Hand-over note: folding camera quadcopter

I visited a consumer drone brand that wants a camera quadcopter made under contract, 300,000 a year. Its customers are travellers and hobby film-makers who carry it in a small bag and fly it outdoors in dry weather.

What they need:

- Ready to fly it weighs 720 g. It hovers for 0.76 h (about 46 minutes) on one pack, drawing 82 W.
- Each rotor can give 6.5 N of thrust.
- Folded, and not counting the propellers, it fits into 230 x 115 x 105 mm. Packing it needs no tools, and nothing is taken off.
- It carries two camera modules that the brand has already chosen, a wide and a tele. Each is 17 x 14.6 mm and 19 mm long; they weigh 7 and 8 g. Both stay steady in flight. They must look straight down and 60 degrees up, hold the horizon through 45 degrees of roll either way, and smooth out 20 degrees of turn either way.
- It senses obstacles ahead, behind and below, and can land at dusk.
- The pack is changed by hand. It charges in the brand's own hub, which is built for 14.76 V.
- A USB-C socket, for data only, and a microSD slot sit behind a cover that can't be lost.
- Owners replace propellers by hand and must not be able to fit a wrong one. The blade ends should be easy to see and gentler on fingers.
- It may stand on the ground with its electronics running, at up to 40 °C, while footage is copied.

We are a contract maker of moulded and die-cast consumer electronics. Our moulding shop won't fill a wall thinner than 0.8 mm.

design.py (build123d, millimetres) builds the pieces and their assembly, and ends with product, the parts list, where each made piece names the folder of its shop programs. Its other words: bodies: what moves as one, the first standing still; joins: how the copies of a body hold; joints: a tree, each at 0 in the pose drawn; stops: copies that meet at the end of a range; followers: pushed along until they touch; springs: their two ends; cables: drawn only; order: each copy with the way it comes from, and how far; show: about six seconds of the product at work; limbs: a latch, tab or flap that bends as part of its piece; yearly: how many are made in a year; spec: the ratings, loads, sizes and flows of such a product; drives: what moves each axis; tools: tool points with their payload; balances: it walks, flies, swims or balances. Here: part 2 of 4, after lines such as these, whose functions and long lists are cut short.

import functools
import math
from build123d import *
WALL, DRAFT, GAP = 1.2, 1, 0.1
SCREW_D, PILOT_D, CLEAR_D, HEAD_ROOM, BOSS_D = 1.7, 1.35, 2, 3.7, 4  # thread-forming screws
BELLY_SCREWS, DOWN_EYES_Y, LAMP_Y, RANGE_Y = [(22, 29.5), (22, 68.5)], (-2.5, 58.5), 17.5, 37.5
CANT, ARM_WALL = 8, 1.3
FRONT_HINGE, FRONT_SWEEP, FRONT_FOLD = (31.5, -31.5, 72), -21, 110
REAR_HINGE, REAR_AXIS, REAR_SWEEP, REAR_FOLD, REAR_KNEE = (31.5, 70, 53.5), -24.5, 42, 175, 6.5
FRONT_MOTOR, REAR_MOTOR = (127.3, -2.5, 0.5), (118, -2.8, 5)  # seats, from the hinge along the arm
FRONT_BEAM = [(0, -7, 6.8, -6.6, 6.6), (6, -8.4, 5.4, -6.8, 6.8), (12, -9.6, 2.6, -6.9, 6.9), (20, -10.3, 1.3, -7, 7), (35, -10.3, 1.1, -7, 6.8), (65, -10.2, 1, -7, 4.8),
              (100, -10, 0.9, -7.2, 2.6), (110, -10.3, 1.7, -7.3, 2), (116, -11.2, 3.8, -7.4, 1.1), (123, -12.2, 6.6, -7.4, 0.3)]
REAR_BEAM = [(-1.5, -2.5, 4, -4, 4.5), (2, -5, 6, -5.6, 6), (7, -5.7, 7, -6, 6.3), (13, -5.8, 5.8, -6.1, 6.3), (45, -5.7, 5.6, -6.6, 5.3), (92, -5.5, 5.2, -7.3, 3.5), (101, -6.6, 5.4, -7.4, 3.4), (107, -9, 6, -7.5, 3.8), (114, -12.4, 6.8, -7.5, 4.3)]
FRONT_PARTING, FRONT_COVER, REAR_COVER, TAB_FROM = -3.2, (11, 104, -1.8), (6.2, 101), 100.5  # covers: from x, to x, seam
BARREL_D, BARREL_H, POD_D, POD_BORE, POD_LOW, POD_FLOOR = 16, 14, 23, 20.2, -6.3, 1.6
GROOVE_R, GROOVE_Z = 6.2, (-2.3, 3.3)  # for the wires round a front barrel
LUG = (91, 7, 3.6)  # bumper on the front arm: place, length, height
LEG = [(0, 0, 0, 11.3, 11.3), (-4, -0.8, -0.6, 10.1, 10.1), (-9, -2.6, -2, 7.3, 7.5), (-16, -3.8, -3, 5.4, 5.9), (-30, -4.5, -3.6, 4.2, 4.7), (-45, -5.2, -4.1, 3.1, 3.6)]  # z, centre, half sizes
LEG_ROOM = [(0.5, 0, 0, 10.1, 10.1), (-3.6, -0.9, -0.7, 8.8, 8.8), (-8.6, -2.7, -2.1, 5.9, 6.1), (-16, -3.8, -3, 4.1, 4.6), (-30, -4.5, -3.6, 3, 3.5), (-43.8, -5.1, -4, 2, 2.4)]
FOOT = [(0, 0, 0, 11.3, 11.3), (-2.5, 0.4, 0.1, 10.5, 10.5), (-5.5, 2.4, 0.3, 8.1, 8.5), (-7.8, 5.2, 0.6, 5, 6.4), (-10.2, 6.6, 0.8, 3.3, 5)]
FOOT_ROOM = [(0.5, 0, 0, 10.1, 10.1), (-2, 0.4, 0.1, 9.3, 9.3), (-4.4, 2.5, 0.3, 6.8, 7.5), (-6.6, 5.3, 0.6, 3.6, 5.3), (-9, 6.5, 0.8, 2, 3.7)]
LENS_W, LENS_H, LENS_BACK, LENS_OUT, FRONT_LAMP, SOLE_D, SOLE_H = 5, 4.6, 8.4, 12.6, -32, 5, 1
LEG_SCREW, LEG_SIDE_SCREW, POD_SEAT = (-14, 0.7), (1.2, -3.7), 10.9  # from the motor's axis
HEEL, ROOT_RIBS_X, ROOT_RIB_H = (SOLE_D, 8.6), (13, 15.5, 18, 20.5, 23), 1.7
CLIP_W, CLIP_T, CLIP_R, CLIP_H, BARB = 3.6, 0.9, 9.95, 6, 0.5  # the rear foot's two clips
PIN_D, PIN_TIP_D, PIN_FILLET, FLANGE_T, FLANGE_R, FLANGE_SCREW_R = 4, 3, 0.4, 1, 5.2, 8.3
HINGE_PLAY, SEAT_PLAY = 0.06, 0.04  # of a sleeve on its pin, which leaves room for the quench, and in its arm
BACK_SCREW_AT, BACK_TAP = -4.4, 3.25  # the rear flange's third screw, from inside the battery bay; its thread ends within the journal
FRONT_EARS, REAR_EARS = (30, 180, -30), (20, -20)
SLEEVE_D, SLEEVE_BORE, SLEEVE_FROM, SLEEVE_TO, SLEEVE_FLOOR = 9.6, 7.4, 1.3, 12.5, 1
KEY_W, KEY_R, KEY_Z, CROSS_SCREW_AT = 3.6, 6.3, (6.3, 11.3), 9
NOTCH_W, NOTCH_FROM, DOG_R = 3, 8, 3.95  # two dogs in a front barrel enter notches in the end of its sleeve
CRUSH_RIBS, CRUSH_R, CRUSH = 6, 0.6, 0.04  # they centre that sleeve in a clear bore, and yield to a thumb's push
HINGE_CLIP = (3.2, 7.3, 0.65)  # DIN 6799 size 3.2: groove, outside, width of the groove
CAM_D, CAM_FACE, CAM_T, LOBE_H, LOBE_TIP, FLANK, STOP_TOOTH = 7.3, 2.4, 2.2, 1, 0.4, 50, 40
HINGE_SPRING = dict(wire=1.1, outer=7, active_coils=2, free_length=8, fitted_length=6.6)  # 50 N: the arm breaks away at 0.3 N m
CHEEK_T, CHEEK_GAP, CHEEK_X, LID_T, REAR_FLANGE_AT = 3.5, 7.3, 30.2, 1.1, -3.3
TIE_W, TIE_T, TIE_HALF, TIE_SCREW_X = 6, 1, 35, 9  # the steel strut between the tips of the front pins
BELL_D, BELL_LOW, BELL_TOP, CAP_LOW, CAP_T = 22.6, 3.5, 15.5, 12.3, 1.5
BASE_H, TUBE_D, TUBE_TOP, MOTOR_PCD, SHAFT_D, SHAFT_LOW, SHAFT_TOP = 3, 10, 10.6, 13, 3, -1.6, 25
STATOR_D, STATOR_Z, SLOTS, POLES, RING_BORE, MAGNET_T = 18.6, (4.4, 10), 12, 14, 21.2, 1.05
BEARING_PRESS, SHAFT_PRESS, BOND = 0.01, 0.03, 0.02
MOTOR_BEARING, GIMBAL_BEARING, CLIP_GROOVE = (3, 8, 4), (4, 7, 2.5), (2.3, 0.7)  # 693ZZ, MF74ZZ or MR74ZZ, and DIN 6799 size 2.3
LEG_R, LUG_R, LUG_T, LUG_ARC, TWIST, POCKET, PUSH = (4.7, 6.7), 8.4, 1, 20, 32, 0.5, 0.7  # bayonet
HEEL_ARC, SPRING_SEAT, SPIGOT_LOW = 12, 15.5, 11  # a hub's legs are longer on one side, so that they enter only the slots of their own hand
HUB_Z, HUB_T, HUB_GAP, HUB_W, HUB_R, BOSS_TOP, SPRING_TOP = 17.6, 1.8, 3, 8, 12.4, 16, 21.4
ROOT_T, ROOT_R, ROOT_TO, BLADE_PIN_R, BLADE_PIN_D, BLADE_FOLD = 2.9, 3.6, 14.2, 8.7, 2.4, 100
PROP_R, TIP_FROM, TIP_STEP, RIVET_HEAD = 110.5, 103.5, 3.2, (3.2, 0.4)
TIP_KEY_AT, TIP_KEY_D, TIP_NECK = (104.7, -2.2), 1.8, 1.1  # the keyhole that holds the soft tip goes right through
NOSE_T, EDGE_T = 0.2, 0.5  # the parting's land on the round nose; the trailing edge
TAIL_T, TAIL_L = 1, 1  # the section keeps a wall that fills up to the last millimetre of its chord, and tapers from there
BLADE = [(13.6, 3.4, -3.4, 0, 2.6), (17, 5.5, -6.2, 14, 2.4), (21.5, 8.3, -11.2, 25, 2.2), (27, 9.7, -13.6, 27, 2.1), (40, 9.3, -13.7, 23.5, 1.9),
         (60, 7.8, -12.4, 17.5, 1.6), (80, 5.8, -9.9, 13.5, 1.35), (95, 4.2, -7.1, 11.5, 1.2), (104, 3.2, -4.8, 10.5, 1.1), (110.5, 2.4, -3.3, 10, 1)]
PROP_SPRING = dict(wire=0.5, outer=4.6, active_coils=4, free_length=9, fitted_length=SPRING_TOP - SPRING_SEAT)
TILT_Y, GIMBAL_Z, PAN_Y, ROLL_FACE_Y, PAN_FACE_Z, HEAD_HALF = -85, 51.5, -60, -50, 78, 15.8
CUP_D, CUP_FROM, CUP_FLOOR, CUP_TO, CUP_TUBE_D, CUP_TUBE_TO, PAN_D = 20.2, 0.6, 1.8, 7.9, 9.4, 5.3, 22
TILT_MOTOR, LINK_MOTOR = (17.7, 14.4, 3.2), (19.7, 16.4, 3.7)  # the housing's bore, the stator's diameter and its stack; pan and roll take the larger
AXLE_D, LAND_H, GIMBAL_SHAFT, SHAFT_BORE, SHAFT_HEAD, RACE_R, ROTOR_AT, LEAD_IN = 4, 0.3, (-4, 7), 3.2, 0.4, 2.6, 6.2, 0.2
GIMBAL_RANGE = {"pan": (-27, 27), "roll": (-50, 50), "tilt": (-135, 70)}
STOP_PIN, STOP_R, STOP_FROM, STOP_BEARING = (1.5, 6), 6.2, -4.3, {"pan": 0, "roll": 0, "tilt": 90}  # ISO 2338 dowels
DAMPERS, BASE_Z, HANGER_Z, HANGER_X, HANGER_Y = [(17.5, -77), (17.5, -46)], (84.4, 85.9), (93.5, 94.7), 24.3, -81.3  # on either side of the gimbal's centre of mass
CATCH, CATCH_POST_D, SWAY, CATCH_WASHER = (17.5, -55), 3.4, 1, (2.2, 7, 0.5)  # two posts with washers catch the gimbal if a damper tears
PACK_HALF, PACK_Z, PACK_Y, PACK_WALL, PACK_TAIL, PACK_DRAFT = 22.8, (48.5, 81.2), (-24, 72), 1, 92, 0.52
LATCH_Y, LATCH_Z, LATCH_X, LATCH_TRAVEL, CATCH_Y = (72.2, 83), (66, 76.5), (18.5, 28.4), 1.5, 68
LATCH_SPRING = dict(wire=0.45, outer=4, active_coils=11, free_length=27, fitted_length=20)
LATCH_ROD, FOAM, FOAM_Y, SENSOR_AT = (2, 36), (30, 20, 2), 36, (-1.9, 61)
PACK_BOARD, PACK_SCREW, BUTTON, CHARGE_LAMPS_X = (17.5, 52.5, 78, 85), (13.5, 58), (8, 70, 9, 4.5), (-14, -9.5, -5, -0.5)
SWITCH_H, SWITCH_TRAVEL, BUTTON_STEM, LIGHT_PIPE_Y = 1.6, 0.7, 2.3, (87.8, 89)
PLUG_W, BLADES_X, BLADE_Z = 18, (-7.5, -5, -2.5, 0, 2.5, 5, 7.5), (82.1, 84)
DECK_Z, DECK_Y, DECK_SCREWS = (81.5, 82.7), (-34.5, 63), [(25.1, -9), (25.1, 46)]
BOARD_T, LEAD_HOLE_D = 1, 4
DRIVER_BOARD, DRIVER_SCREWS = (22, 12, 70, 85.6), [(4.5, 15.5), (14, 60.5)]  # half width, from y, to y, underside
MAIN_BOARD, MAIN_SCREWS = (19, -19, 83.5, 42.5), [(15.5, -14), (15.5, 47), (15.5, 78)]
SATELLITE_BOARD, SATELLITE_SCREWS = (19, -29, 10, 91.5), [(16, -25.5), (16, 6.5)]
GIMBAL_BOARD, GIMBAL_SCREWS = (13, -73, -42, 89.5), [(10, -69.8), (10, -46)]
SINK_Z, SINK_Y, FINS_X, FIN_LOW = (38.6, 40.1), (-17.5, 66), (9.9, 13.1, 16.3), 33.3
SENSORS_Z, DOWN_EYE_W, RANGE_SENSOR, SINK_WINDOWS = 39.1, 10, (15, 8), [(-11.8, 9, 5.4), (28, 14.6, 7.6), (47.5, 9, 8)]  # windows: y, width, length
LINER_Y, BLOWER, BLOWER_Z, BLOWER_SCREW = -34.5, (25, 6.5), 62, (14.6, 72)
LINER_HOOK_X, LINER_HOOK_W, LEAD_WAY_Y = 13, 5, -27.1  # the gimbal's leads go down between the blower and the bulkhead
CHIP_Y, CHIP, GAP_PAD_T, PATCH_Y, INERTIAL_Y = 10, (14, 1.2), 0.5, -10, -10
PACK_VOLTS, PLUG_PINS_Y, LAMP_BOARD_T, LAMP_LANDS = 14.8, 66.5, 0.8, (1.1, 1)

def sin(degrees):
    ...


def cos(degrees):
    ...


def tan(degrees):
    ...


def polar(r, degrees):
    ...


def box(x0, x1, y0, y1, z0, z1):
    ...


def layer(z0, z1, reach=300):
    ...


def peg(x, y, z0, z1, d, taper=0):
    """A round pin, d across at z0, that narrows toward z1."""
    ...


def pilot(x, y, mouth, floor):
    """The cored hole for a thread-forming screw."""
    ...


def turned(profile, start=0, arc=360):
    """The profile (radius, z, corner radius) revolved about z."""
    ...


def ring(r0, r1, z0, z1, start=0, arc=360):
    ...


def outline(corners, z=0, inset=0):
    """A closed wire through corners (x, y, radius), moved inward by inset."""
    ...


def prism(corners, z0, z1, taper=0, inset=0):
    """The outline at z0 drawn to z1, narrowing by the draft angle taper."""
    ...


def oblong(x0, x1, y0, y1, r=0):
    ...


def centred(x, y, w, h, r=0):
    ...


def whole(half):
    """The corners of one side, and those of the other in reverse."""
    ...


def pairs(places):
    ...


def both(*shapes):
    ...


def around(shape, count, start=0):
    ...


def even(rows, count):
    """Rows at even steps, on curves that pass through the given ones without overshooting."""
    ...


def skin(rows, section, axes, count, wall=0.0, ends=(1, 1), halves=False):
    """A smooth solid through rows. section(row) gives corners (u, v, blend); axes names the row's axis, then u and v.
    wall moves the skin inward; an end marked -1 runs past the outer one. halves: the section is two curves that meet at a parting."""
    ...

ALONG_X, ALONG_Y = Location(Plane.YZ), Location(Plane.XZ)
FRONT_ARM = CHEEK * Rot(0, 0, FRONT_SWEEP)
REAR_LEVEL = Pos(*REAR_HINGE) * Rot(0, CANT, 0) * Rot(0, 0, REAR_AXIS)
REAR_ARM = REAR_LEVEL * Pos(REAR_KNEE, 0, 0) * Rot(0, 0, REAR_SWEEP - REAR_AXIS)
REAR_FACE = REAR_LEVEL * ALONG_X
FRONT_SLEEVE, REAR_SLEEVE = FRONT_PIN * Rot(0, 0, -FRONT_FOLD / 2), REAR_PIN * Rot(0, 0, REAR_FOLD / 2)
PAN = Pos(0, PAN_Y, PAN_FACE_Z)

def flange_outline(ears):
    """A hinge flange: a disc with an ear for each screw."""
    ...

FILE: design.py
def make_deck():
    """The roof of the battery bay, which carries the upper boards."""
    with BuildPart() as deck:
        add(prism(whole([(19.5, DECK_Y[0], 2), (19.5, -13, 1), (27.6, -13, 2), (27.6, -5, 2), (22, -4, 1), (22, 41, 1), (27.6, 42, 2), (27.6, 50, 2), (22, 51, 1), (22, DECK_Y[1], 2)]), *DECK_Z))
        posts = [(x, y, DRIVER_BOARD[3]) for x, y in pairs(DRIVER_SCREWS)] + [(x, y, SATELLITE_BOARD[3]) for x, y in pairs(SATELLITE_SCREWS)]
        add([peg(x, y, z, DECK_Z[1] - 0.2, BOSS_D - 0.2, -DRAFT) for x, y, z in posts])
        add(prism(centred(0, INERTIAL_Y, 19, 19, 2), DECK_Z[1] - 0.2, DECK_Z[1] + 1.5) - prism(centred(0, INERTIAL_Y, 16.4, 16.4, 1), DECK_Z[1], 90))
        rail = lambda y: (y, PACK_Z[1] - (PACK_Y[1] - y) * tan(PACK_DRAFT) + 0.15)
        add(both(ALONG_X * prism([(-20, DECK_Z[0] + 0.2), rail(-20), rail(17), (20, DECK_Z[0] + 0.2)], 10, 11)))  # rails over the battery
        front, (low, high) = LINER_Y - WALL - 0.05, DECK_Z
        hook = [(LINER_Y + 1, low), (front, low), (front - 0.3, low - 2.5), (front - 1.3, low - 2.5), (front - 1.5, high), (LINER_Y + 1, high)]
        add(both(ALONG_X * prism(hook, LINER_HOOK_X - LINER_HOOK_W / 2, LINER_HOOK_X + LINER_HOOK_W / 2)))  # hooks over the liner's top edge
        tie_screws = pairs([(TIE_SCREW_X, FRONT_HINGE[1])])
        add([peg(x, y, low + 0.2, high - 5.6, BOSS_D, DRAFT) for x, y in tie_screws])
        add([*[pilot(x, y, high, high - 4.7) for x, y in tie_screws], prism(centred(0, LEAD_WAY_Y, 12, 2.4, 1), 80, 85)], mode=Mode.SUBTRACT)
        add([pilot(x, y, z, z - 4.8) for x, y, z in posts] + [peg(x, y, 80, 85, CLEAR_D) for x, y in pairs(DECK_SCREWS)], mode=Mode.SUBTRACT)
        add([prism(centred(x, 38, 13, 32, 3), 80, 85) for x in (-9.5, 9.5)], mode=Mode.SUBTRACT)
    return deck.part


def make_bay_liner():
    """The black back wall of the gimbal bay, with the blower's inlet."""
    with BuildPart() as liner:
        add(prism(whole([(19.4, LINER_Y), (22, LINER_Y - 6.5), (20.8, LINER_Y - 6.5), (18.6, LINER_Y - WALL)]), 30, 90))
        add(ALONG_Y * prism(whole([(14.5, 39.6, 2), (24, 47), (24, 84)]), -LINER_Y - 0.5, -LINER_Y + 8, DRAFT), mode=Mode.INTERSECT)
        add([ALONG_Y * peg(x, z, -LINER_Y + 0.5, -LINER_Y + 4, BOSS_D, DRAFT) for x, z in pairs([BLOWER_SCREW])])
        add([ALONG_Y * peg(x, z, -LINER_Y - 1, -LINER_Y + 5, PILOT_D) for x, z in pairs([BLOWER_SCREW])], mode=Mode.SUBTRACT)
        add(both(ALONG_Y * prism(centred(LINER_HOOK_X, DECK_Z[0] + 3, LINER_HOOK_W + 0.3, 6), -LINER_Y - 1, -LINER_Y + 3)), mode=Mode.SUBTRACT)
        with BuildSketch(Plane.XZ.offset(-LINER_Y - 1)):
            with Locations((0, BLOWER_Z)), GridLocations(3.2, 1, 5, 1):
                SlotOverall(17, 2, rotation=90)
        extrude(amount=4, mode=Mode.SUBTRACT)
    return liner.part


def make_heat_sink():
    with BuildPart() as sink:
        add(prism(whole([(18.3, SINK_Y[0], 2), (18.3, 50, 2), (7.5, 52, 2), (7.5, SINK_Y[1], 2)]), SINK_Z[1], SINK_Z[0], 2))
        add(both(*[prism(oblong(x - 0.8, x + 0.8, -10, 43, 0.8), SINK_Z[0] + 0.2, FIN_LOW + (x > 15), 2.2) for x in FINS_X]))
        add(prism(centred(0, CHIP_Y, CHIP[0] + 1, CHIP[0] + 1, 1.5), SINK_Z[1] - 0.2, MAIN_BOARD[3] - CHIP[1] - 0.8 * GAP_PAD_T, 5))
        add([peg(x, y, SINK_Z[1] - 0.2, MAIN_BOARD[3], 5, 3) for x, y in pairs(MAIN_SCREWS[:2])])
        add([peg(x, y, SINK_Z[0] - 1, MAIN_BOARD[3] + 1, 2.4, -2.5) for x, y in pairs(MAIN_SCREWS[:2])], mode=Mode.SUBTRACT)
        # A pocket locates each sensor; its ribbon's plug is pressed on to the main board through the window beside it.
        seats = [*[centred(0, y, DOWN_EYE_W, DOWN_EYE_W, 1) for y in DOWN_EYES_Y], centred(0, RANGE_Y, *RANGE_SENSOR, 2)]
        add([*[prism(seat, SENSORS_Z, SINK_Z[0] - 1, -3, -BOND) for seat in seats], peg(0, LAMP_Y, SENSORS_Z, SINK_Z[0] - 1, DOWN_EYE_W + 2 * BOND, -3)], mode=Mode.SUBTRACT)
        add([prism(centred(0, *window, 1), SINK_Z[0] - 1, SINK_Z[1] + 1, -4) for window in SINK_WINDOWS], mode=Mode.SUBTRACT)
    return sink.part


def board(size, screws, radius=2, lead_hole=None):
    half, y0, y1, _ = size
    with BuildPart() as bare:
        with BuildSketch():
            with Locations((0, (y0 + y1) / 2)):
                RectangleRounded(2 * half, y1 - y0, radius)
            with Locations(pairs(screws)):
                Circle(CLEAR_D / 2, mode=Mode.SUBTRACT)
            if lead_hole:
                with Locations(lead_hole):
                    Circle(LEAD_HOLE_D / 2, mode=Mode.SUBTRACT)
        extrude(amount=BOARD_T)
    return bare.part


def make_driver_board():
    return board(DRIVER_BOARD, DRIVER_SCREWS)


def make_main_board():
    return board(MAIN_BOARD, MAIN_SCREWS)


def make_satellite_board():
    return board(SATELLITE_BOARD, SATELLITE_SCREWS)


def make_gimbal_board():
    return board(GIMBAL_BOARD, GIMBAL_SCREWS, lead_hole=(0, PAN_Y))


# ---------------------------------------------------------------- battery
def pack_section():
    return oblong(-PACK_HALF, PACK_HALF, *PACK_Z, 3)


def cap_section(x, low, top):
    return whole([(x, low, 3), (x, top - 7, 3), (x - 5, top, 3)])


CAP_MOUTH = 23.4, PACK_Z[0], 86


def make_battery_case():
    with BuildPart() as case:
        add(ALONG_Y * prism(pack_section(), -PACK_Y[1], -PACK_Y[0], PACK_DRAFT))
        # Two upstands close the cap on either side of the socket.
        add(both(ALONG_Y * prism(cap_section(*CAP_MOUTH), -PACK_Y[1], PACK_WALL - PACK_Y[1], DRAFT) & box(PLUG_W / 2 + 1.3, 30, 0, 100, LATCH_Z[1] + 1, 90)))
        add(ALONG_Y * prism(pack_section(), -PACK_Y[1] - 1, -PACK_Y[0] - PACK_WALL, PACK_DRAFT, PACK_WALL), mode=Mode.SUBTRACT)
    return case.part


def pack_cap(wall=0.0):
    low, front = PACK_Z[0], PACK_Y[1] - bool(wall)
    sections = [(front, *CAP_MOUTH), (86 - wall / 3, 23.1, low + 0.3, 85.7), (90 - wall * 0.7, 21, low + 2.5, 81.5), (PACK_TAIL - wall, 16.5, low + 6, 76)]
    return ALONG_Y * Solid.make_loft([outline(cap_section(*size), -y, wall) for y, *size in sections], ruled=True)


def button_plan():
    return centred(*BUTTON, 1.2)


def lamp_windows():
    return [centred(x, BUTTON[1], 1.2, 3, 0.5) for x in CHARGE_LAMPS_X]


def latch_window():
    return ALONG_Y * prism(oblong(20, 30, LATCH_Z[0] - 0.2, LATCH_Z[1] + 0.2), -LATCH_Y[1] - 0.2, -70, -0.5)


def make_battery_cap():
    with BuildPart() as cap:
        add(pack_cap())
        guides = [ALONG_Y * prism(oblong(LATCH_X[0] + GAP, 30, z, z + WALL), -PACK_Y[1] - 0.3, -95, -0.5) for z in (LATCH_Z[0] - WALL - 0.3, LATCH_Z[1] + 0.3)]
        bosses = [ALONG_Y * peg(x, z, -PACK_BOARD[3] - BOARD_T, -95, BOSS_D, -DRAFT) for x, z in pairs([PACK_SCREW])]
        # Ribs whose tips enter the case and locate the cap for welding.
        ribs = both(*[ALONG_Y * prism(plan, 1.5 - PACK_Y[1], -95, -0.6) for plan in (oblong(10.5, 11.5, 46, 51), oblong(20.4, 26, 60, 61))])
        add(pack_cap(WALL).cut(*both(*guides), *bosses, *ribs), mode=Mode.SUBTRACT)
        add([rib & ALONG_Y * prism(pack_section(), -PACK_Y[1] - 1, -60, inset=PACK_WALL + GAP) for rib in ribs])
        add(both(latch_window()), mode=Mode.SUBTRACT)
        add([ALONG_Y * peg(x, z, -80, -PACK_BOARD[3] - BOARD_T - 4.6, PILOT_D) for x, z in pairs([PACK_SCREW])], mode=Mode.SUBTRACT)
        add([ALONG_Y * prism(button_plan(), -88, -95, inset=-0.2), *[ALONG_Y * prism(window, -88, -95) for window in lamp_windows()]], mode=Mode.SUBTRACT)
    return cap.part


LATCH_MID = sum(LATCH_Y) / 2, sum(LATCH_Z) / 2

def make_battery_latch():
    """Drawn about its spring's axis; the barbed finger reaches forward behind the frame's catch."""
    half_y, half_z, catch = (LATCH_Y[1] - LATCH_Y[0]) / 2, (LATCH_Z[1] - LATCH_Z[0]) / 2, CATCH_Y - GAP - LATCH_MID[0]
    with BuildPart() as latch:
        pad = centred(0, 0, 2 * half_y, 2 * half_z, 1.4)
        add(ALONG_X * Solid.make_loft([outline(pad, LATCH_X[0] - 0.2), outline(pad, LATCH_X[1] - 0.9, 0.1), outline(pad, LATCH_X[1], 0.9)], ruled=True))
        add(ALONG_X * prism(centred(0, 0, 2 * half_y - 0.4, 2 * half_z + 3, 1), LATCH_X[0] - 1.2, LATCH_X[0]))
        finger = PACK_HALF + LATCH_TRAVEL
        add(prism([(finger, -half_y + 1), (finger + 1.1, -half_y + 1), (finger + 1.1, catch), (finger + 2.3, catch), (finger + 2.3, catch - 0.6), (finger + 0.8, catch - 3), (finger, catch - 3)], -3.5, 3.5))
        add(ALONG_X * prism(centred(0, 0, 2 * half_y - 2.2, 2 * half_z - 2.2, 1), 16, LATCH_X[1] - 1.6, 0.6), mode=Mode.SUBTRACT)
        # The spring's seat slides on a steel rod, which keeps both latches square under a pull.
        add(ALONG_X * peg(0, 0, LATCH_SPRING["fitted_length"] / 2, LATCH_X[1] - 1.4, 4.2, -0.6))
        add(ALONG_X * peg(0, 0, 0, LATCH_ROD[1] / 2 + LATCH_TRAVEL + 0.3, LATCH_ROD[0] + 0.12), mode=Mode.SUBTRACT)
    return latch.part


def make_power_button():
    with BuildPart() as button:
        with BuildSketch():
            RectangleRounded(BUTTON[2] + 1.6, BUTTON[3] + 1.6, 1.8)
        extrude(amount=-1)
        with BuildSketch():
            RectangleRounded(BUTTON[2], BUTTON[3], 1.2)
        extrude(amount=1.7)
        with BuildSketch(Plane.XY.offset(-1)):
            Circle(1.2)
        extrude(amount=1 - BUTTON_STEM)
    return button.part


def make_light_pipe():
    """Leads the light of the four charge lamps out, and seals their windows."""
    front, back = LIGHT_PIPE_Y
    with BuildPart() as pipe:
        add(ALONG_Y * prism(oblong(CHARGE_LAMPS_X[0] - 1.2, CHARGE_LAMPS_X[-1] + 1.2, BUTTON[1] - 2, BUTTON[1] + 2, 0.8), -front, -back, DRAFT))
        add([ALONG_Y * prism(window, -back + 0.2, -PACK_TAIL - 1, 0.6) & pack_cap() for window in lamp_windows()])
    return pipe.part


def make_battery_board():
    return board(PACK_BOARD, [PACK_SCREW], 3)


def coil(sizes):
    with BuildPart() as spring:
        with BuildSketch():
            Circle(sizes["outer"] / 2)
            Circle(sizes["outer"] / 2 - sizes["wire"], mode=Mode.SUBTRACT)
        extrude(amount=sizes["fitted_length"])
    return spring.part


def make_latch_spring():
    return coil(LATCH_SPRING)


# ---------------------------------------------------------------- arms
@functools.cache
def front_beam():
    def section(x, front, rear, low, top):
        return [(front, FRONT_PARTING, None), (front + 0.5, top - 0.9, 2.2), (rear - 2.6, top, 0.8), (rear - 0.25, top - 1.7, 0.8),
                (rear, FRONT_PARTING, None), (rear - 0.2, low + 1.2, 0.6), (rear - 2, low, 0.6), (front + 0.6, low + 0.4, 1.6)]
    return skin(FRONT_BEAM, section, "xyz", 22, halves=True)


def front_channel(section):
    """A hollow along the front arm, with corners (y, z, radius) from the beam's rows."""
    rows = [(FRONT_COVER[0] + 1.3, *FRONT_BEAM[2][1:]), *FRONT_BEAM[3:6], (FRONT_COVER[1] - 1.3, *FRONT_BEAM[6][1:])]
    return Solid.make_loft([ALONG_X * outline(section(front, rear, low + ROOT_RIB_H * (x < ROOT_RIBS_X[-1]), top), x) for x, front, rear, low, top in rows], ruled=True)


@functools.cache
def rear_beam():
    def section(x, front, rear, low, top):
        return [(front, 0, None), (front + 0.25, top - 1.6, 1), (front + 2.2, top, 1), (rear - 2.2, top, 1), (rear - 0.25, top - 1.6, 1),
                (rear, 0, None), (rear - 0.3, low + 1.4, 0.8), (rear - 0.6, low, 0.3), (front + 0.6, low, 0.3), (front + 0.3, low + 1.4, 0.8)]
    return skin(REAR_BEAM, section, "xyz", 22, halves=True)


def pod(motor, parting):
    """The cup under a motor, with the collar that clocks the motor's base."""
    r, seat = POD_D / 2, motor[2]
    cup = turned([(0, POD_LOW), (r - 0.1, POD_LOW), (r, parting), (r - 0.15, seat), (0, seat)])
    collar = turned([(r - 1.3, seat - 0.2), (r - 0.15, seat - 0.2), (r - 0.25, seat + BASE_H), (r - 1.2, seat + BASE_H)], 106, 148)
    return [Pos(*motor[:2]) * shape for shape in (cup, collar)]


def motor_room(motor):
    return Pos(*motor) * peg(0, 0, 0, 6, POD_D - 2.5, -2)


def lamp_place(motor, bearing):
    return Pos(*motor[:2], POD_LOW + LENS_H / 2) * Rot(0, 0, bearing) * ALONG_X


def pod_room(motor, bearing):
    """The pod's hollow, its holes for screws, shaft end and wires, and the lamp's notch."""
    at, seat = Pos(*motor[:2]), motor[2]
    holes = [peg(0, 0, POD_LOW - 3, seat - POD_FLOOR, POD_BORE + 0.1, DRAFT), peg(0, 0, seat - 2, seat + 1, 7), prism(centred(-7, 0, 2.8, 5, 1), seat - 2, seat + 1),
             *around(peg(MOTOR_PCD / 2, 0, seat - 2, seat + 1, 2.3), 3), Rot(0, 0, bearing) * prism(centred(11, 0, 5, LENS_W + 0.2), POD_LOW + LENS_H + 0.05, POD_LOW - 3, -DRAFT)]
    return [at * hole for hole in holes]


def sleeve_seat(play=SEAT_PLAY, draft=0):
    """The bore for a hinge sleeve, and room for the clip behind it."""
    return [peg(0, 0, 0, SLEEVE_TO, SLEEVE_D + play, draft), peg(0, 0, SLEEVE_TO - 1, SLEEVE_TO + 1.7, 2 * DOG_R, 2)]


def cover_room(inset=0.0):
    return box(FRONT_COVER[0] + inset, FRONT_COVER[1] - inset, FRONT_COVER[2], 20, -20, 20)


def leg_side_screws():
    return [Pos(FRONT_MOTOR[0] + LEG_SIDE_SCREW[0], FRONT_MOTOR[1] + side * POD_SEAT, LEG_SIDE_SCREW[1]) * Rot(-90 * side, 0, 0) for side in (1, -1)]


def wire_groove():
    """From the channel round the back of the barrel."""
    groove = ALONG_Y * prism(oblong(-10, FRONT_COVER[0] + 3, *GROOVE_Z, 1), 5, -12, -DRAFT)
    return groove.cut(prism([(GROOVE_R + 0.3, -GROOVE_R), (GROOVE_R, GROOVE_R, 6), (-GROOVE_R, GROOVE_R, 6), (-GROOVE_R - 0.2, -GROOVE_R)], -5, 5), box(-11, -5, -6, -0.5, -5, 5))


LEG_SCREW_AT = FRONT_MOTOR[0] + LEG_SCREW[0], FRONT_MOTOR[1] + LEG_SCREW[1]


def front_arm_underside():
    """The hollows that open downward: the sleeve's seat, a pocket beside it, the pod, and the wires' tunnel with the leg's screw boss."""
    sleeve, end = FRONT_ARM.inverse() * FRONT_SLEEVE, FRONT_COVER[1] + 1.4
    tunnel = prism([(TAB_FROM, -8.7), (122, -9.2), (122, 3), (110, 0.1, 3), (end, -0.6), (end, -1.7), (TAB_FROM, -1.7)], -9, FRONT_MOTOR[2] - POD_FLOOR, DRAFT)
    dogs = around(prism(oblong(DOG_R + 0.05, 6, (SEAT_PLAY - NOTCH_W) / 2, (NOTCH_W - SEAT_PLAY) / 2, 0.3), NOTCH_FROM + GAP, SLEEVE_TO + 1), 2)
    rib = Pos(SLEEVE_D / 2 - CRUSH + CRUSH_R, 0) * turned([(0, 4.1), (CRUSH_R - 0.3, 4.1), (CRUSH_R, 5), (CRUSH_R, SLEEVE_TO + 1), (0, SLEEVE_TO + 1)])
    return [*[sleeve * cut.cut(*dogs, *around(rib, CRUSH_RIBS, 180 / CRUSH_RIBS)) for cut in sleeve_seat(4 * GAP, 0.6)], sleeve * peg(0, 0, 3, 4, SLEEVE_D + 2, 45), prism([(5.9, -6.6, 0.6), (9.8, -7.6, 0.6), (9.8, -6, 0.6), (6.6, -5.4, 0.5)], -8, 4.2, 0.5),
            tunnel - prism(centred(LEG_SCREW_AT[0], LEG_SCREW_AT[1] + 3, 3.6, 9.6, 1.7), -10, 1, -DRAFT), peg(*LEG_SCREW_AT, POD_LOW + WALL, -9, 5.6, -DRAFT),
            pilot(*LEG_SCREW_AT, POD_LOW, POD_LOW + 5.6), *pod_room(FRONT_MOTOR, FRONT_LAMP)]


def front_arm_back():
    """The hollows that open toward the cover."""
    channel = front_channel(lambda front, rear, low, top: [(front + ARM_WALL, low + 1.8, 1), (-1, low + 1.3), (-1, top - 1.3), (front + ARM_WALL + 0.4, top - 2.3, 1.4)])
    return [cover_room(), channel, wire_groove()]


def root_pockets():
    """The hollows between the ribs under a front arm's root."""
    return [prism([(x, 0.4 * x - 12), (x + 1.8, 0.4 * x - 11.3), (x + 1.8, 8), (x, 8)], -9, FRONT_BEAM[3][3] + ROOT_RIB_H, DRAFT) for x in ROOT_RIBS_X]


def side_screw_seat():
    return turned([(0, -1.6), (CLEAR_D / 2, -1.6), (CLEAR_D / 2, 0), (HEAD_ROOM / 2, 0), (HEAD_ROOM / 2, 30), (0, 30)])


def make_left_front_arm():
    r, half = BARREL_D / 2, BARREL_H / 2
    with BuildPart() as arm:
        add([front_beam(), turned([(0, -half), (r - 0.1, -half, 0.6), (r, FRONT_PARTING), (r - 0.2, half, 0.6), (0, half)]), *pod(FRONT_MOTOR, FRONT_PARTING)])
        add([box(TAB_FROM, 150, -20, 20, -12, POD_LOW), motor_room(FRONT_MOTOR)], mode=Mode.SUBTRACT)
        add(front_arm_back(), mode=Mode.SUBTRACT)
        add(front_arm_underside(), mode=Mode.SUBTRACT)
        add([*[place * side_screw_seat() for place in leg_side_screws()], peg(0, 0, 0, 9, PIN_D + 0.06), peg(0, 0, half + 1, half - 1, 10, 3), *root_pockets()], mode=Mode.SUBTRACT)
    return arm.part


def make_right_front_arm():
    return mirror(make_left_front_arm(), Plane.XZ)


def front_cover_hollows():
    pocket = front_channel(lambda front, rear, low, top: [(-2.2, low + 1.4), (rear - 1.5, low + 2.1), (rear - 1.5, top - 2.6), (-2.2, top - 1.3)])
    return [pocket, box(0, FRONT_COVER[0] + 3, -5, 1, *GROOVE_Z)]


def make_left_front_arm_cover():
    with BuildPart() as cover:
        add(front_beam() & cover_room(GAP))
        add(ALONG_Y * prism(centred(LUG[0], FRONT_PARTING + 0.6, LUG[1] + 1.6, 4.6, 1.5), -0.2, -0.9 - LUG[2], 12))
        add([*front_cover_hollows(), box(TAB_FROM, 150, -20, 20, -12, POD_LOW)], mode=Mode.SUBTRACT)
        add(root_pockets(), mode=Mode.SUBTRACT)
        # Tongues that enter the arm's channel.
        add([box(x, x + 6, FRONT_COVER[2] - 1.2, 0.4, -5.5, -4.5) for x in (36, 62, 88)])
    return cover.part


def make_right_front_arm_cover():
    return mirror(make_left_front_arm_cover(), Plane.XZ)


def spike(rows):
    """A leg or foot, or its hollow, from the pod's rim down."""
    oval = lambda z, x, y, a, b: Wire([Edge.make_spline([(x + a * cos(t), y + b * sin(t), z) for t in range(20, 380, 30)], periodic=True, parameters=list(range(13)))])
    return Solid.make_loft([oval(*row) for row in even(rows, 12)])


def tab(motor, corners):
    """The flap of a leg or foot that closes the arm's underside next to the pod."""
    return prism([(x - motor[0], y - motor[1], *r) for x, y, *r in corners], 0, -WALL, 4)


def make_left_leg():
    x, y = LEG[-1][1:3]
    with BuildPart() as leg:
        add([spike(LEG), tab(FRONT_MOTOR, [(TAB_FROM + GAP, -9.5, 1), (111, -9.9), (122, -11.8), (122, 6), (111, 1.7), (TAB_FROM + GAP, 0.4, 1)])])
        lugs = [prism(centred(LEG_SIDE_SCREW[0], side * 8.1, 3.6, 4.2, 0.6), LEG_SIDE_SCREW[1] + 2.1 - POD_LOW, -22, -0.6) for side in (1, -1)]
        webs = [prism(centred(LEG_SIDE_SCREW[0], side * 10, 3.6, 3), 0, -22, -0.6) for side in (1, -1)]
        rib = prism(oblong(x - 6, x - 0.3, y - 0.6, y + 0.6), -18, -45, -0.5)  # carries the antenna
        add(spike(LEG_ROOM).cut(*lugs, *webs, rib), mode=Mode.SUBTRACT)
        add([*[lug & peg(0, 0, -0.5, 9, POD_BORE - 0.1, DRAFT) for lug in lugs], peg(*LEG_SCREW, WALL, -0.4, 5.4, -DRAFT)])
        add([peg(*LEG_SCREW, 2, -3, CLEAR_D), peg(*LEG_SCREW, 0, -4, HEAD_ROOM - 0.3, -DRAFT), Pos(LEG_SIDE_SCREW[0], 0, LEG_SIDE_SCREW[1] - POD_LOW) * ALONG_Y * peg(0, 0, -12, 12, PILOT_D)], mode=Mode.SUBTRACT)
    return leg.part


def make_right_leg():
    return mirror(make_left_leg(), Plane.XZ)


REAR_COVER_AT = Pos(REAR_COVER[0], 0, REAR_BEAM[2][3] + WALL) * Rot(0, 0.85, 0)


def rear_cover_room(inset=0.0):
    """The rebate in the rear arm's underside."""
    return REAR_COVER_AT * prism([(0, -3.9, 1.5), (REAR_COVER[1] - REAR_COVER[0], -3.8), (REAR_COVER[1] - REAR_COVER[0], 3.6), (0, 3.9, 1.5)], 0, -4, inset=inset)


def cross_screws():
    return [REAR_SLEEVE * Rot(0, 0, turn) * Pos(KEY_R + 0.85, 0, CROSS_SCREW_AT) * Rot(0, 90, 0) for turn in (0, 180)]


def rear_channel():
    return Solid.make_loft([ALONG_X * outline([(-w - 0.1, -10), (w - 0.1, -10), (w - 0.5, top, 1.5), (0.3 - w, top, 1.5)], x) for x, w, top in ((6.6, 3.2, 3.6), (14, 3.4, 4.9), (92, 3.2, 2.1), (101, 3.2, 2), (112, 4.2, 2.2))], ruled=True)


def rear_barrel_room():
    """The sleeve's seat, the ring in which the wires lie round it, and their way into the beam."""
    face, sleeve = REAR_ARM.inverse() * REAR_FACE, REAR_ARM.inverse() * REAR_SLEEVE
    keyways = prism(centred(0, 0, 2 * KEY_R + 2 * GAP, KEY_W + SEAT_PLAY, 0.4), 0, KEY_Z[1] + GAP)
    return [*[sleeve * cut for cut in (*sleeve_seat(), keyways)], face * peg(0, 0, -1, KEY_Z[0] + REAR_FLANGE_AT - 0.1, 2 * KEY_R + 0.9, DRAFT), face * prism(oblong(3, 8.9, -2.6, 2.6, 1), -1, 9.5, DRAFT)]


def root_hollow():
    """The pocket under a rear arm's root, beside the cross screw."""
    level = REAR_ARM.inverse() * REAR_LEVEL
    return level * (prism([(1, 4.2, 0.5), (4.8, 5.8, 0.5), (4.8, 8.6, 0.6), (2, 9.3, 0.6), (1, 7.4, 0.6)], -3.5, -9, -2) - ALONG_X * peg(0, 0, 0, 8, BARREL_D - 0.7))


def clip_slots():
    """Cored from the motor's seat down to the ledges on which the foot's clips catch."""
    slot = prism(oblong(-CLIP_W / 2 - 0.3, CLIP_W / 2 + 0.3, CLIP_R - 1, CLIP_R + BARB + GAP), POD_LOW + CLIP_H - 0.05, REAR_MOTOR[2] + 1, -0.5)
    return [Pos(*REAR_MOTOR[:2]) * side for side in around(slot, 2)]


def clip_pads():
    """They thicken the pod's wall outside the clip slots."""
    r, seat = POD_D / 2, REAR_MOTOR[2]
    pad = turned([(r - 0.6, -2), (r - 0.1, -2), (r + 0.3, 0), (r + 0.2, seat), (r - 0.6, seat)], 73, 34)
    return [Pos(*REAR_MOTOR[:2]) * side for side in around(pad, 2)]


def make_left_rear_arm():
    r, face = BARREL_D / 2, REAR_ARM.inverse() * REAR_FACE
    with BuildPart() as arm:
        add([rear_beam() & face * layer(0.6, 200), *pod(REAR_MOTOR, 0), *clip_pads()])
        add([face * turned([(0, 0), (r, 0, 0.4), (r, 8.2, 4), (4.5, 12.6, 3), (0, 12.6)]), face * prism([(3, -6.2), (10.4, -3.8, 2.5), (10.4, 3.8, 2.5), (3, 6.2)], 0, 5)])
        add([box(REAR_COVER[1], 150, -20, 20, -12, POD_LOW), motor_room(REAR_MOTOR), rear_cover_room()], mode=Mode.SUBTRACT)
        add([rear_channel(), root_hollow(), *pod_room(REAR_MOTOR, 0), *clip_slots()], mode=Mode.SUBTRACT)
        add(rear_barrel_room(), mode=Mode.SUBTRACT)
        add([REAR_ARM.inverse() * place * turned([(0, -1.5), (0.9, -1.5), (1, 0), (1.75, 0), (2, 3), (0, 3)]) for place in cross_screws()], mode=Mode.SUBTRACT)
    return arm.part


def make_right_rear_arm():
    return mirror(make_left_rear_arm(), Plane.XZ)


def make_left_rear_arm_cover():
    with BuildPart() as cover:
        add(rear_beam() & rear_cover_room(GAP))
        add(prism(centred(96, -0.1, 7.4, 6.2, 1.2), -6.9, -8.8, 15))
    return cover.part


def make_right_rear_arm_cover():
    return mirror(make_left_rear_arm_cover(), Plane.XZ)


def make_left_foot():
    with BuildPart() as foot:
        add([spike(FOOT), tab(REAR_MOTOR, [(REAR_COVER[1] + GAP, -6.2, 1), (107, -8.5), (113, -11.9), (113, 6.2), (REAR_COVER[1] + GAP, 5, 1)])])
        r, inner = POD_BORE / 2, CLIP_R - CLIP_T - 0.15
        rims = [turned([(r - 1.4, -9), (r + 0.3, -9), (r + 0.3, 0), (r - 0.05, 0), (r - 0.1, 1.8), (r - 1.1, 1.8)], start, 30) for start in (40, 108, 222, 290)]
        hook = [(inner - 0.2, -9), (r + 0.3, -9), (r + 0.3, 0), (CLIP_R - 0.1, 0), (CLIP_R - 0.15, CLIP_H), (CLIP_R + BARB, CLIP_H + 0.1), (CLIP_R + BARB, CLIP_H + 0.5), (CLIP_R - 0.3, CLIP_H + 1.8), (inner, CLIP_H + 1.8)]
        clips = around(ALONG_X * prism(hook, -CLIP_W / 2, CLIP_W / 2), 2)
        add(spike(FOOT_ROOM).cut(*rims, *clips), mode=Mode.SUBTRACT)
        add([piece & layer(-0.5, 9) for piece in rims + clips])
    return foot.part


def make_right_foot():
    return mirror(make_left_foot(), Plane.XZ)


def heel_plan():
    return centred(0, 0, *HEEL, HEEL[0] / 2)


def make_heel_pad():
    with BuildPart() as pad:
        add(prism(heel_plan(), -SOLE_H, 0))
    return pad.part


def make_lamp_lens():
    with BuildPart() as lens:
        with BuildSketch(Plane.XY.offset(LENS_BACK)):
            Rectangle(LENS_W + 1.6, LENS_H)
        extrude(amount=0.9)
        with BuildSketch(Plane.XY.offset(LENS_BACK + 0.9)):
            RectangleRounded(LENS_W, LENS_H - 0.1, 0.9)
        extrude(amount=LENS_OUT - LENS_BACK - 0.9)
        fillet(lens.faces().sort_by(Axis.Z)[-1].edges(), 0.6)
        with BuildSketch(Plane.XY.offset(LENS_BACK)):
            RectangleRounded(3.1, 2.6, 0.4)
        extrude(amount=1.6, mode=Mode.SUBTRACT)
    return lens.part


def make_lamp_board():
    with BuildPart() as bare:
        with BuildSketch():
            RectangleRounded(LENS_W + 1, LENS_H - 0.2, 0.5)
        extrude(amount=LAMP_BOARD_T)
    return bare.part


# ---------------------------------------------------------------- hinge cartridges
def lobe(face, tip):
    """A V-shaped ridge that runs out from the axis."""
    half = tip / 2 + (LOBE_H + 0.2) / tan(FLANK)
    return ALONG_X * prism([(-half, face - 0.2), (half, face - 0.2), (tip / 2, face + LOBE_H), (-tip / 2, face + LOBE_H)], 0, 6)


def cam_lift(lobes, fold):
    """How far the sliding cam still stands off its seat with the arm at either stop."""
    return (CAM_D / 2 * sin((360 / lobes - fold) / 2) * cos((360 / lobes - fold) / 2) - 0.05) * tan(FLANK)


def hinge_pin(ears, lobes, fold, end):
    """The sleeve runs on the journal under the lobes and, with its floor, on the pin."""
    r, journal = PIN_D / 2, (SLEEVE_BORE - HINGE_PLAY) / 2
    with BuildPart() as pin:
        add(prism(flange_outline(ears), 0, -FLANGE_T))
        add(turned([(0, -0.2), (journal, -0.2), (journal, CAM_FACE), (r, CAM_FACE, PIN_FILLET), *end]))
        add([ridge & peg(0, 0, 0, 5, CAM_D - 0.1) for ridge in around(lobe(CAM_FACE, LOBE_TIP), lobes)])
        add(ring(CAM_D / 2 - 0.2, SLEEVE_D / 2, -0.2, SLEEVE_FROM - 0.15, (fold + STOP_TOOTH) / 2, 360 - fold - STOP_TOOTH))
        add([peg(*polar(FLANGE_SCREW_R, a), 1, -2, CLEAR_D - 0.1) for a in ears] + [ring(HINGE_CLIP[0] / 2, r + 0.5, SLEEVE_TO, SLEEVE_TO + HINGE_CLIP[2])], mode=Mode.SUBTRACT)
    return pin.part


def pin_end(d, z):
    return [(d / 2, z - 0.3), (d / 2 - 0.3, z), (0, z)]


def make_front_hinge_pin():
    """Its thinner tip passes the upper cheek and stands in the tie's fork."""
    step = CHEEK_T + CHEEK_GAP + BARREL_H / 2
    return hinge_pin(FRONT_EARS, 3, FRONT_FOLD, [(PIN_D / 2, step - 0.5), (PIN_TIP_D / 2, step), *pin_end(PIN_TIP_D, step + 5.5)])


def rear_hinge_pin():
    return hinge_pin(REAR_EARS, 2, REAR_FOLD, pin_end(PIN_D, SLEEVE_TO + 1.5))


def make_rear_hinge_pin():
    with BuildPart() as pin:
        add(rear_hinge_pin())
        add(peg(0, 0, -FLANGE_T, BACK_TAP - FLANGE_T, 2), mode=Mode.SUBTRACT)
    return pin.part


def sliding_cam(lobes):
    with BuildPart() as cam:
        with BuildSketch():
            Circle(CAM_D / 2)
            Rectangle(2, SLEEVE_D - 0.4)
            Circle(PIN_D / 2 + 0.04, mode=Mode.SUBTRACT)
        extrude(amount=CAM_T)
        add([*around(lobe(0, LOBE_TIP + 0.1), lobes, 180 / lobes), peg(0, 0, 0, PIN_FILLET + 0.2, PIN_D + 2 * PIN_FILLET + 0.1, 45)], mode=Mode.SUBTRACT)
    return cam.part


def make_front_cam():
    return sliding_cam(3)


def make_rear_cam():
    return sliding_cam(2)


def cam_slots():
    return box(-1.05, 1.05, -6, 6, 0, CAM_FACE + CAM_T + LOBE_H + 0.2)


def plain_sleeve():
    with BuildPart() as sleeve:
        with BuildSketch(Plane.XY.offset(SLEEVE_FROM)):
            Circle(SLEEVE_D / 2)
        extrude(amount=SLEEVE_TO - SLEEVE_FROM)
        chamfer(sleeve.faces().sort_by(Axis.Z)[-1].edges(), 0.35)
        add(ring(SLEEVE_BORE / 2, SLEEVE_D / 2, 0.15, SLEEVE_FROM, -STOP_TOOTH / 2, STOP_TOOTH))
        add([peg(0, 0, 0, SLEEVE_TO - SLEEVE_FLOOR, SLEEVE_BORE), peg(0, 0, 0, 20, PIN_D + HINGE_PLAY), cam_slots()], mode=Mode.SUBTRACT)
    return sleeve.part


def hinge_sleeve(drilled=True):
    """For a rear arm, which two cross screws hold on its keys."""
    with BuildPart() as sleeve:
        add(plain_sleeve())
        add(prism(centred(0, 0, 2 * KEY_R, KEY_W, 0.4), *KEY_Z) - peg(0, 0, 0, SLEEVE_TO, SLEEVE_D - 1))
        if drilled:
            add(Pos(0, 0, CROSS_SCREW_AT) * ALONG_X * peg(0, 0, -8, 8, 1.6), mode=Mode.SUBTRACT)
    return sleeve.part


def make_hinge_sleeve():
    return hinge_sleeve()


def sleeve_notches():
    return around(box(3.3, 6, -NOTCH_W / 2, NOTCH_W / 2, NOTCH_FROM, SLEEVE_TO + 1), 2)


def make_front_hinge_sleeve():
    """The arm is shut in between the cheeks, so the cartridge comes out once its three screws are undone."""
    with BuildPart() as sleeve:
        add(plain_sleeve())
        add(sleeve_notches(), mode=Mode.SUBTRACT)
    return sleeve.part


def tie_plan():
    """The strut's outline: each pin leans on the bottom of a fork."""
    bottom, half, gap = FRONT_HINGE[0] + (DECK_Z[1] - FRONT_HINGE[2]) * tan(CANT) - PIN_TIP_D / 2 / cos(CANT), TIE_W / 2, (PIN_TIP_D + GAP) / 2
    return whole([(TIE_HALF, -half, 0.5), (TIE_HALF, -gap, 0.5), (bottom, -gap, gap - GAP), (bottom, gap, gap - GAP), (TIE_HALF, gap, 0.5), (TIE_HALF, half, 0.5)])


def make_hinge_tie():
    with BuildPart() as tie:
        add(prism(tie_plan(), 0, TIE_T))
        with Locations(pairs([(TIE_SCREW_X, 0)])):
            Hole(CLEAR_D / 2)
    return tie.part


def make_hinge_spring():
    return coil(HINGE_SPRING)


# ---------------------------------------------------------------- motors and propellers
def motor_window():
    """The way for the winding's leads."""
    return prism(centred(-7.5, 0, 2.5, 5, 1), -1, 4, -3)


def motor_base(machined=True):
    """The stator's seat is turned with the upper bearing seat, and is gripped for boring the lower."""
    d, width, seat = MOTOR_BEARING[1] - BEARING_PRESS, MOTOR_BEARING[2], TUBE_D / 2 - BOND
    tube = [(seat, STATOR_Z[0]), (seat, TUBE_TOP - 0.3), (seat - 0.3, TUBE_TOP)] if machined else [(seat + 0.4, STATOR_Z[0]), (seat + 0.2, TUBE_TOP)]
    with BuildPart() as base:
        add(turned([(0, 0), (BELL_D / 2, 0), (BELL_D / 2 - 0.12, BASE_H), (5.8, BASE_H), (5.7, STATOR_Z[0]), *tube, (0, TUBE_TOP)]))
        add(turned([(POD_D / 2 - 1.35, -1), (13, -1), (13, 4), (POD_D / 2 - 1.55, 4)], 105, 150), mode=Mode.SUBTRACT)
        add([peg(0, 0, -1, 12, d - 0.6, 2), motor_window()], mode=Mode.SUBTRACT)
        if machined:
            add([peg(0, 0, -1, width, d), peg(0, 0, TUBE_TOP - width, 12, d), *around(peg(MOTOR_PCD / 2, 0, -1, BASE_H + 2, 2), 3)], mode=Mode.SUBTRACT)
    return base.part


def make_motor_base():
    return motor_base()

def make_motor_shaft():
    with BuildPart() as shaft:
        with BuildSketch(Plane.XZ):
            r = SHAFT_D / 2
            Polygon((0, SHAFT_LOW), (r - 0.3, SHAFT_LOW), (r, SHAFT_LOW + 0.3), (r, -CLIP_GROOVE[1]), (CLIP_GROOVE[0] / 2, -CLIP_GROOVE[1]), (CLIP_GROOVE[0] / 2, 0), (r, 0), (r, SHAFT_TOP - 0.3), (r - 0.3, SHAFT_TOP), (0, SHAFT_TOP), align=None)
        revolve(axis=Axis.Z)
    return shaft.part


def bell_pockets():
    """Under the cap: the square-sided pocket in which each lug rests, so that neither driving nor braking turns it out."""
    under = BELL_TOP - CAP_T
    return around(ring(LEG_R[1], LUG_R + 0.2, under - 1, under + POCKET, -LUG_ARC / 2 - 1.5, LUG_ARC + 3), 3, 90)


def bell_cap(machined=True):
    """For a rotor that turns counter-clockwise, seen from above: a lug enters at the wide end of its slot and lags into the pocket.
    The magnet ring's spigot and the shaft's bore are cut in one chucking. The bonded rotor is balanced to G6.3 with putty"""
    r, under, half = BELL_D / 2, BELL_TOP - CAP_T, LUG_ARC / 2
    spigot = RING_BORE / 2 - BOND + (0 if machined else 0.25)
    with BuildPart() as cap:
        add(turned([(0, TUBE_TOP), (2.1, TUBE_TOP), (3, TUBE_TOP + 0.5), (3.2, under, 0.8), (9.2, under, 0.8), (9.45, SPIGOT_LOW), (spigot - 0.2, SPIGOT_LOW), *[(spigot, SPIGOT_LOW + 0.2)] * machined,
                    (spigot, CAP_LOW), (r, CAP_LOW), (r - 0.1, BELL_TOP, 0.5), (3.8, BELL_TOP), (3.4, BOSS_TOP), (0, BOSS_TOP)]))
        slot = ring(LEG_R[0] - 0.2, LEG_R[1] + 0.2, under - 1, 17, -half - HEEL_ARC - 1.5, TWIST + LUG_ARC + HEEL_ARC + 3).fuse(ring(LEG_R[1], LUG_R + 0.2, under - 1, 17, TWIST - half - 1.5, LUG_ARC + 3))
        add([*around(slot, 3, 90), *bell_pockets(), peg(0, 0, SPRING_SEAT, 17, PROP_SPRING["outer"] + 2 * BOND, -3)], mode=Mode.SUBTRACT)
        if machined:
            add(peg(0, 0, 9, 17, SHAFT_D - SHAFT_PRESS), mode=Mode.SUBTRACT)
    return cap.part


def make_ccw_bell_cap():
    return bell_cap()


def make_cw_bell_cap():
    return mirror(make_ccw_bell_cap(), Plane.XZ)


def hub_bar():
    return centred(0, 0, 2 * HUB_R, HUB_W, HUB_W / 2)


def lug_windows():
    """The openings through which the mould forms the lugs' upper faces."""
    return around(ring(LEG_R[1], LUG_R + 0.2, BELL_TOP - CAP_T + POCKET, HUB_Z + HUB_T + 1, -LUG_ARC / 2 - 2, LUG_ARC + 4), 3, 90)


def make_ccw_hub():
    top, lug_top = HUB_Z + HUB_T, BELL_TOP - CAP_T + POCKET
    stop = BLADE_PIN_R - (ROOT_R - HUB_W / 2 * cos(BLADE_FOLD)) / sin(BLADE_FOLD)  # the corners on which the folded blades bear
    with BuildPart() as hub:
        add([prism(hub_bar(), HUB_Z, top), peg(0, 0, HUB_Z, top, 2 * LEG_R[1])])
        add(lug_windows(), mode=Mode.SUBTRACT)
        add(prism(centred(0, 0, 2 * stop, HUB_W), top - 0.2, top + HUB_GAP))
        add(around(turned([(LEG_R[0] + 0.1, lug_top - LUG_T), (LUG_R, lug_top - LUG_T), (LUG_R, lug_top), (LEG_R[1], lug_top), (LEG_R[1], HUB_Z + 0.2), (LEG_R[0], HUB_Z + 0.2)], -LUG_ARC / 2, LUG_ARC), 3, 90))
        add(around(turned([(LEG_R[0] + 0.1, lug_top - LUG_T), (LEG_R[1], lug_top - LUG_T), (LEG_R[1], HUB_Z + 0.2), (LEG_R[0], HUB_Z + 0.2)], -LUG_ARC / 2 - HEEL_ARC, HEEL_ARC), 3, 90))
        add([peg(0, 0, HUB_Z - 1, SPRING_TOP, PROP_SPRING["outer"] + 0.5, DRAFT), peg(0, 0, HUB_Z, 26, SHAFT_D + 0.1), *around(peg(BLADE_PIN_R, 0, HUB_Z - 1, 26, BLADE_PIN_D - 0.02), 2)], mode=Mode.SUBTRACT)
    return hub.part


def make_cw_hub():
    return mirror(make_ccw_hub(), Plane.XZ)


HUB_CAP_Z, BLADE_PLANE = HUB_Z + HUB_T + HUB_GAP, HUB_Z + HUB_T + HUB_GAP / 2


def make_hub_cap():
    with BuildPart() as cap:
        with BuildSketch():
            SlotOverall(2 * HUB_R, HUB_W)
        extrude(amount=HUB_T)
        fillet(cap.faces().sort_by(Axis.Z)[-1].edges(), 0.6)
        with BuildSketch(Plane.XY.offset(HUB_T)):
            Circle(3.2)
        extrude(amount=0.4)
        Hole(SHAFT_D / 2 + 0.1)
        with Locations((BLADE_PIN_R, 0, HUB_T), (-BLADE_PIN_R, 0, HUB_T)):
            CounterBoreHole(BLADE_PIN_D / 2 + 0.03, 1.9, 0.7)
    return cap.part


def blade_pin_profile(riveted=True):
    """The tail is spun over under the hub."""
    r, grip, (head_d, head_h) = BLADE_PIN_D / 2, 2 * HUB_T + HUB_GAP - 0.7, RIVET_HEAD
    end = grip + head_h * (1 if riveted else (head_d / BLADE_PIN_D) ** 2)
    tail = [(head_d / 2, -end), (head_d / 2, -grip), (r, -grip)] if riveted else [(r - 0.15, -end), (r, 0.2 - end)]
    return [(0, -end), *tail, (r, 0), (1.8, 0), (1.8, 0.5), (1.6, 0.75), (0, 0.75)]


def make_blade_pin():
    with BuildPart() as pin:
        with BuildSketch(Plane.XZ):
            Polygon(*blade_pin_profile(), align=None)
        revolve(axis=Axis.Z)
    return pin.part


def camber(row, u):
    """The point of a blade's mean line at the share u of its chord, from the leading edge."""
    r, lead, trail, pitch, _ = row
    y = lead + (trail - lead) * u
    return Vector(r - BLADE_PIN_R, y, y * tan(pitch) + min(pitch / 12, 1) * 0.2 * (lead - trail) * u * (1 - u) + (r / PROP_R) ** 2)


def blade_rows():
    return even(BLADE, 20)


@functools.cache
def aerofoil():
    """The whole blade about its pin, for a rotor that turns counter-clockwise."""
    sections = []
    for row in blade_rows():
        blunt, tail = max(1 - row[3] / 14, 0) * (row[0] < 20), min(TAIL_T / cos(row[3]) / row[4], 0.95)
        thickness = ((0, NOSE_T / row[4]), (0.025, 0.48), (0.12, 0.83), (0.33, 1), (0.66, max(0.78, tail)), (1 - TAIL_L * cos(row[3]) / (row[1] - row[2]), tail), (1, tail * EDGE_T / TAIL_T))
        shares = [(u, Vector(0, 0, row[4] * (f + (1 - f) * blunt) / 2)) for u, f in thickness]
        upper, lower = ([camber(row, u) + half * side for u, half in shares] for side in (1, -1))
        curves = [Edge.make_spline(points[:-1], parameters=[u ** 0.6 for u, _ in shares[:-1]]) for points in (upper, lower)]
        wedge = Wire.make_polygon([*upper[-2:], *lower[:-3:-1]], close=False).edges()
        sections.append(Wire([curves[0], *wedge, curves[1], Edge.make_line(lower[0], upper[0])]))
    root = prism([(-ROOT_R, -ROOT_R, ROOT_R), (ROOT_TO - BLADE_PIN_R, -ROOT_R), (ROOT_TO - BLADE_PIN_R, ROOT_R), (-ROOT_R, ROOT_R, ROOT_R)], -ROOT_T / 2, ROOT_T / 2)
    end = PROP_R - BLADE_PIN_R
    corners = box(end - 3, end + 1, -8, 8, -5, 5) - prism([(end - 8, -6), (end - 0.1, -2.7, 1.6), (end - 0.1, 2.1, 1.2), (end - 8, 4.6)], -6, 6)
    return Solid.make_loft(sections).fuse(root).cut(peg(0, 0, -3, 3, BLADE_PIN_D + 0.2), corners)


def tip_zone():
    """What the soft tip takes of the blade: the end beyond the step, and a keyhole in the step's side."""
    x, key_x, key_y = TIP_FROM - BLADE_PIN_R, TIP_KEY_AT[0] - BLADE_PIN_R, TIP_KEY_AT[1]
    end = prism([(x, 8), (x, -0.4, 1.2), (x + TIP_STEP, -0.6, 1.2), (x + TIP_STEP, -8), (x + 12, -8), (x + 12, 8)], -6, 6)
    return end.fuse(peg(key_x, key_y, -6, 6, TIP_KEY_D), box(key_x - TIP_NECK / 2, key_x + TIP_NECK / 2, key_y, 1, -6, 6))


TIP_AT = Pos(TIP_FROM + TIP_STEP - BLADE_PIN_R, 0, 0)


def make_ccw_blade():
    with BuildPart() as blade:
        add(aerofoil())
        add(tip_zone(), mode=Mode.SUBTRACT)
    return blade.part


def make_cw_blade():
    return mirror(make_ccw_blade(), Plane.XZ)


def make_ccw_blade_tip():
    """The soft end of a blade, moulded over it."""
    with BuildPart() as tip:
        add(TIP_AT.inverse() * aerofoil())
        add(TIP_AT.inverse() * tip_zone(), mode=Mode.INTERSECT)
    return tip.part


def make_cw_blade_tip():
    return mirror(make_ccw_blade_tip(), Plane.XZ)


def make_propeller_spring():
    return coil(PROP_SPRING)


# ---------------------------------------------------------------- gimbal
# Each joint is drawn along z from the land on the link that it turns: bearing, spacer within the cup's tube, bearing, rotor.
# The shaft is pressed into the link until these inner rings close up, so no force passes the balls.
# The outer rings slide in their seat, and only the flange next to the link bears on the housing. They are bonded while the pair, clamped on a mandrel,
# hangs by its free flange with 5 N on the housing, which preloads it. The idler has no flange, and is bonded where the head puts it.
def cup(d=CUP_D):
    """The outside of a motor housing."""
    return turned([(0, CUP_FROM), (4.8, CUP_FROM), (d / 2, CUP_FROM + 0.25, 0.4), (d / 2 - 0.05, CUP_TO), (0, CUP_TO)])


def cup_room(motor, tube=True):
    """The idler has one bearing and no tube, which leaves room for the cameras' leads to turn."""
    r, bore, seat = CUP_TUBE_D / 2, motor[0] / 2, CUP_FLOOR + 0.6
    middle = [(0, CUP_TUBE_TO), (r - 0.2, CUP_TUBE_TO), (r - BOND, seat)] if tube else [(0, seat)]
    return turned([*middle, (r + 0.4, seat), (r + 0.5, CUP_FLOOR + 0.1), (bore - 0.25, CUP_FLOOR + 0.3, 0.8), (bore + 0.1, CUP_TO + 1), (0, CUP_TO + 1)])


def cup_bore(machined):
    return peg(0, 0, CUP_FROM - 0.5, CUP_TO, GIMBAL_BEARING[1] + BOND) if machined else peg(0, 0, CUP_TO, CUP_FROM - 0.5, GIMBAL_BEARING[1] - 0.4, 3)


def lead_groove(bearing, reach, width):
    """In the wall of a larger housing: the way past the rotor for the motor's lead."""
    return Rot(0, 0, bearing) * prism(oblong(LINK_MOTOR[0] / 2 - 1.4, reach, -width / 2, width / 2, 0.5), CUP_FLOOR + 0.35, CUP_TO + 1, -2)


def shaft_land():
    """On a link, round its shaft: it bears on the bearing's inner ring only."""
    return peg(0, 0, -LAND_H - 0.4, 0, 2 * RACE_R + 0.25, 10)


def stop_pin_at(axis):
    return Pos(*polar(STOP_R, STOP_BEARING[axis]), STOP_FROM)


def stop_slot(axis):
    """The arc in a housing's floor whose ends the link's stop pin meets."""
    (low, high), half = GIMBAL_RANGE[axis], math.degrees(math.asin(STOP_PIN[0] / 2 / STOP_R)) + 0.1
    return ring(STOP_R - STOP_PIN[0] / 2 - 0.2, STOP_R + STOP_PIN[0] / 2 + 0.2, CUP_FROM - 0.3, CUP_FLOOR + 1, STOP_BEARING[axis] + low - half, high - low + 2 * half)


def stop_hole(axis, depth):
    return stop_pin_at(axis) * peg(0, 0, 0.2 - STOP_FROM, -STOP_FROM - depth, STOP_PIN[0] - BEARING_PRESS)


def shaft_hole(depth=6.4):
    r = (AXLE_D - SHAFT_PRESS) / 2
    return turned([(0, -depth), (r, -depth), (r, -LEAD_IN), (r + 2 * LEAD_IN, LEAD_IN), (0, LEAD_IN)])


def base_holes():
    """For the dampers, the catch posts and the pan motor's lead."""
    return [*[peg(x, y, 83, 87, 2.9, -3) for x, y in pairs(DAMPERS)], *[peg(x, y, 83, 87, CATCH_POST_D + 2 * SWAY - 0.2, -3) for x, y in pairs([CATCH])], PAN * lead_groove(90, 12.2, 2)]
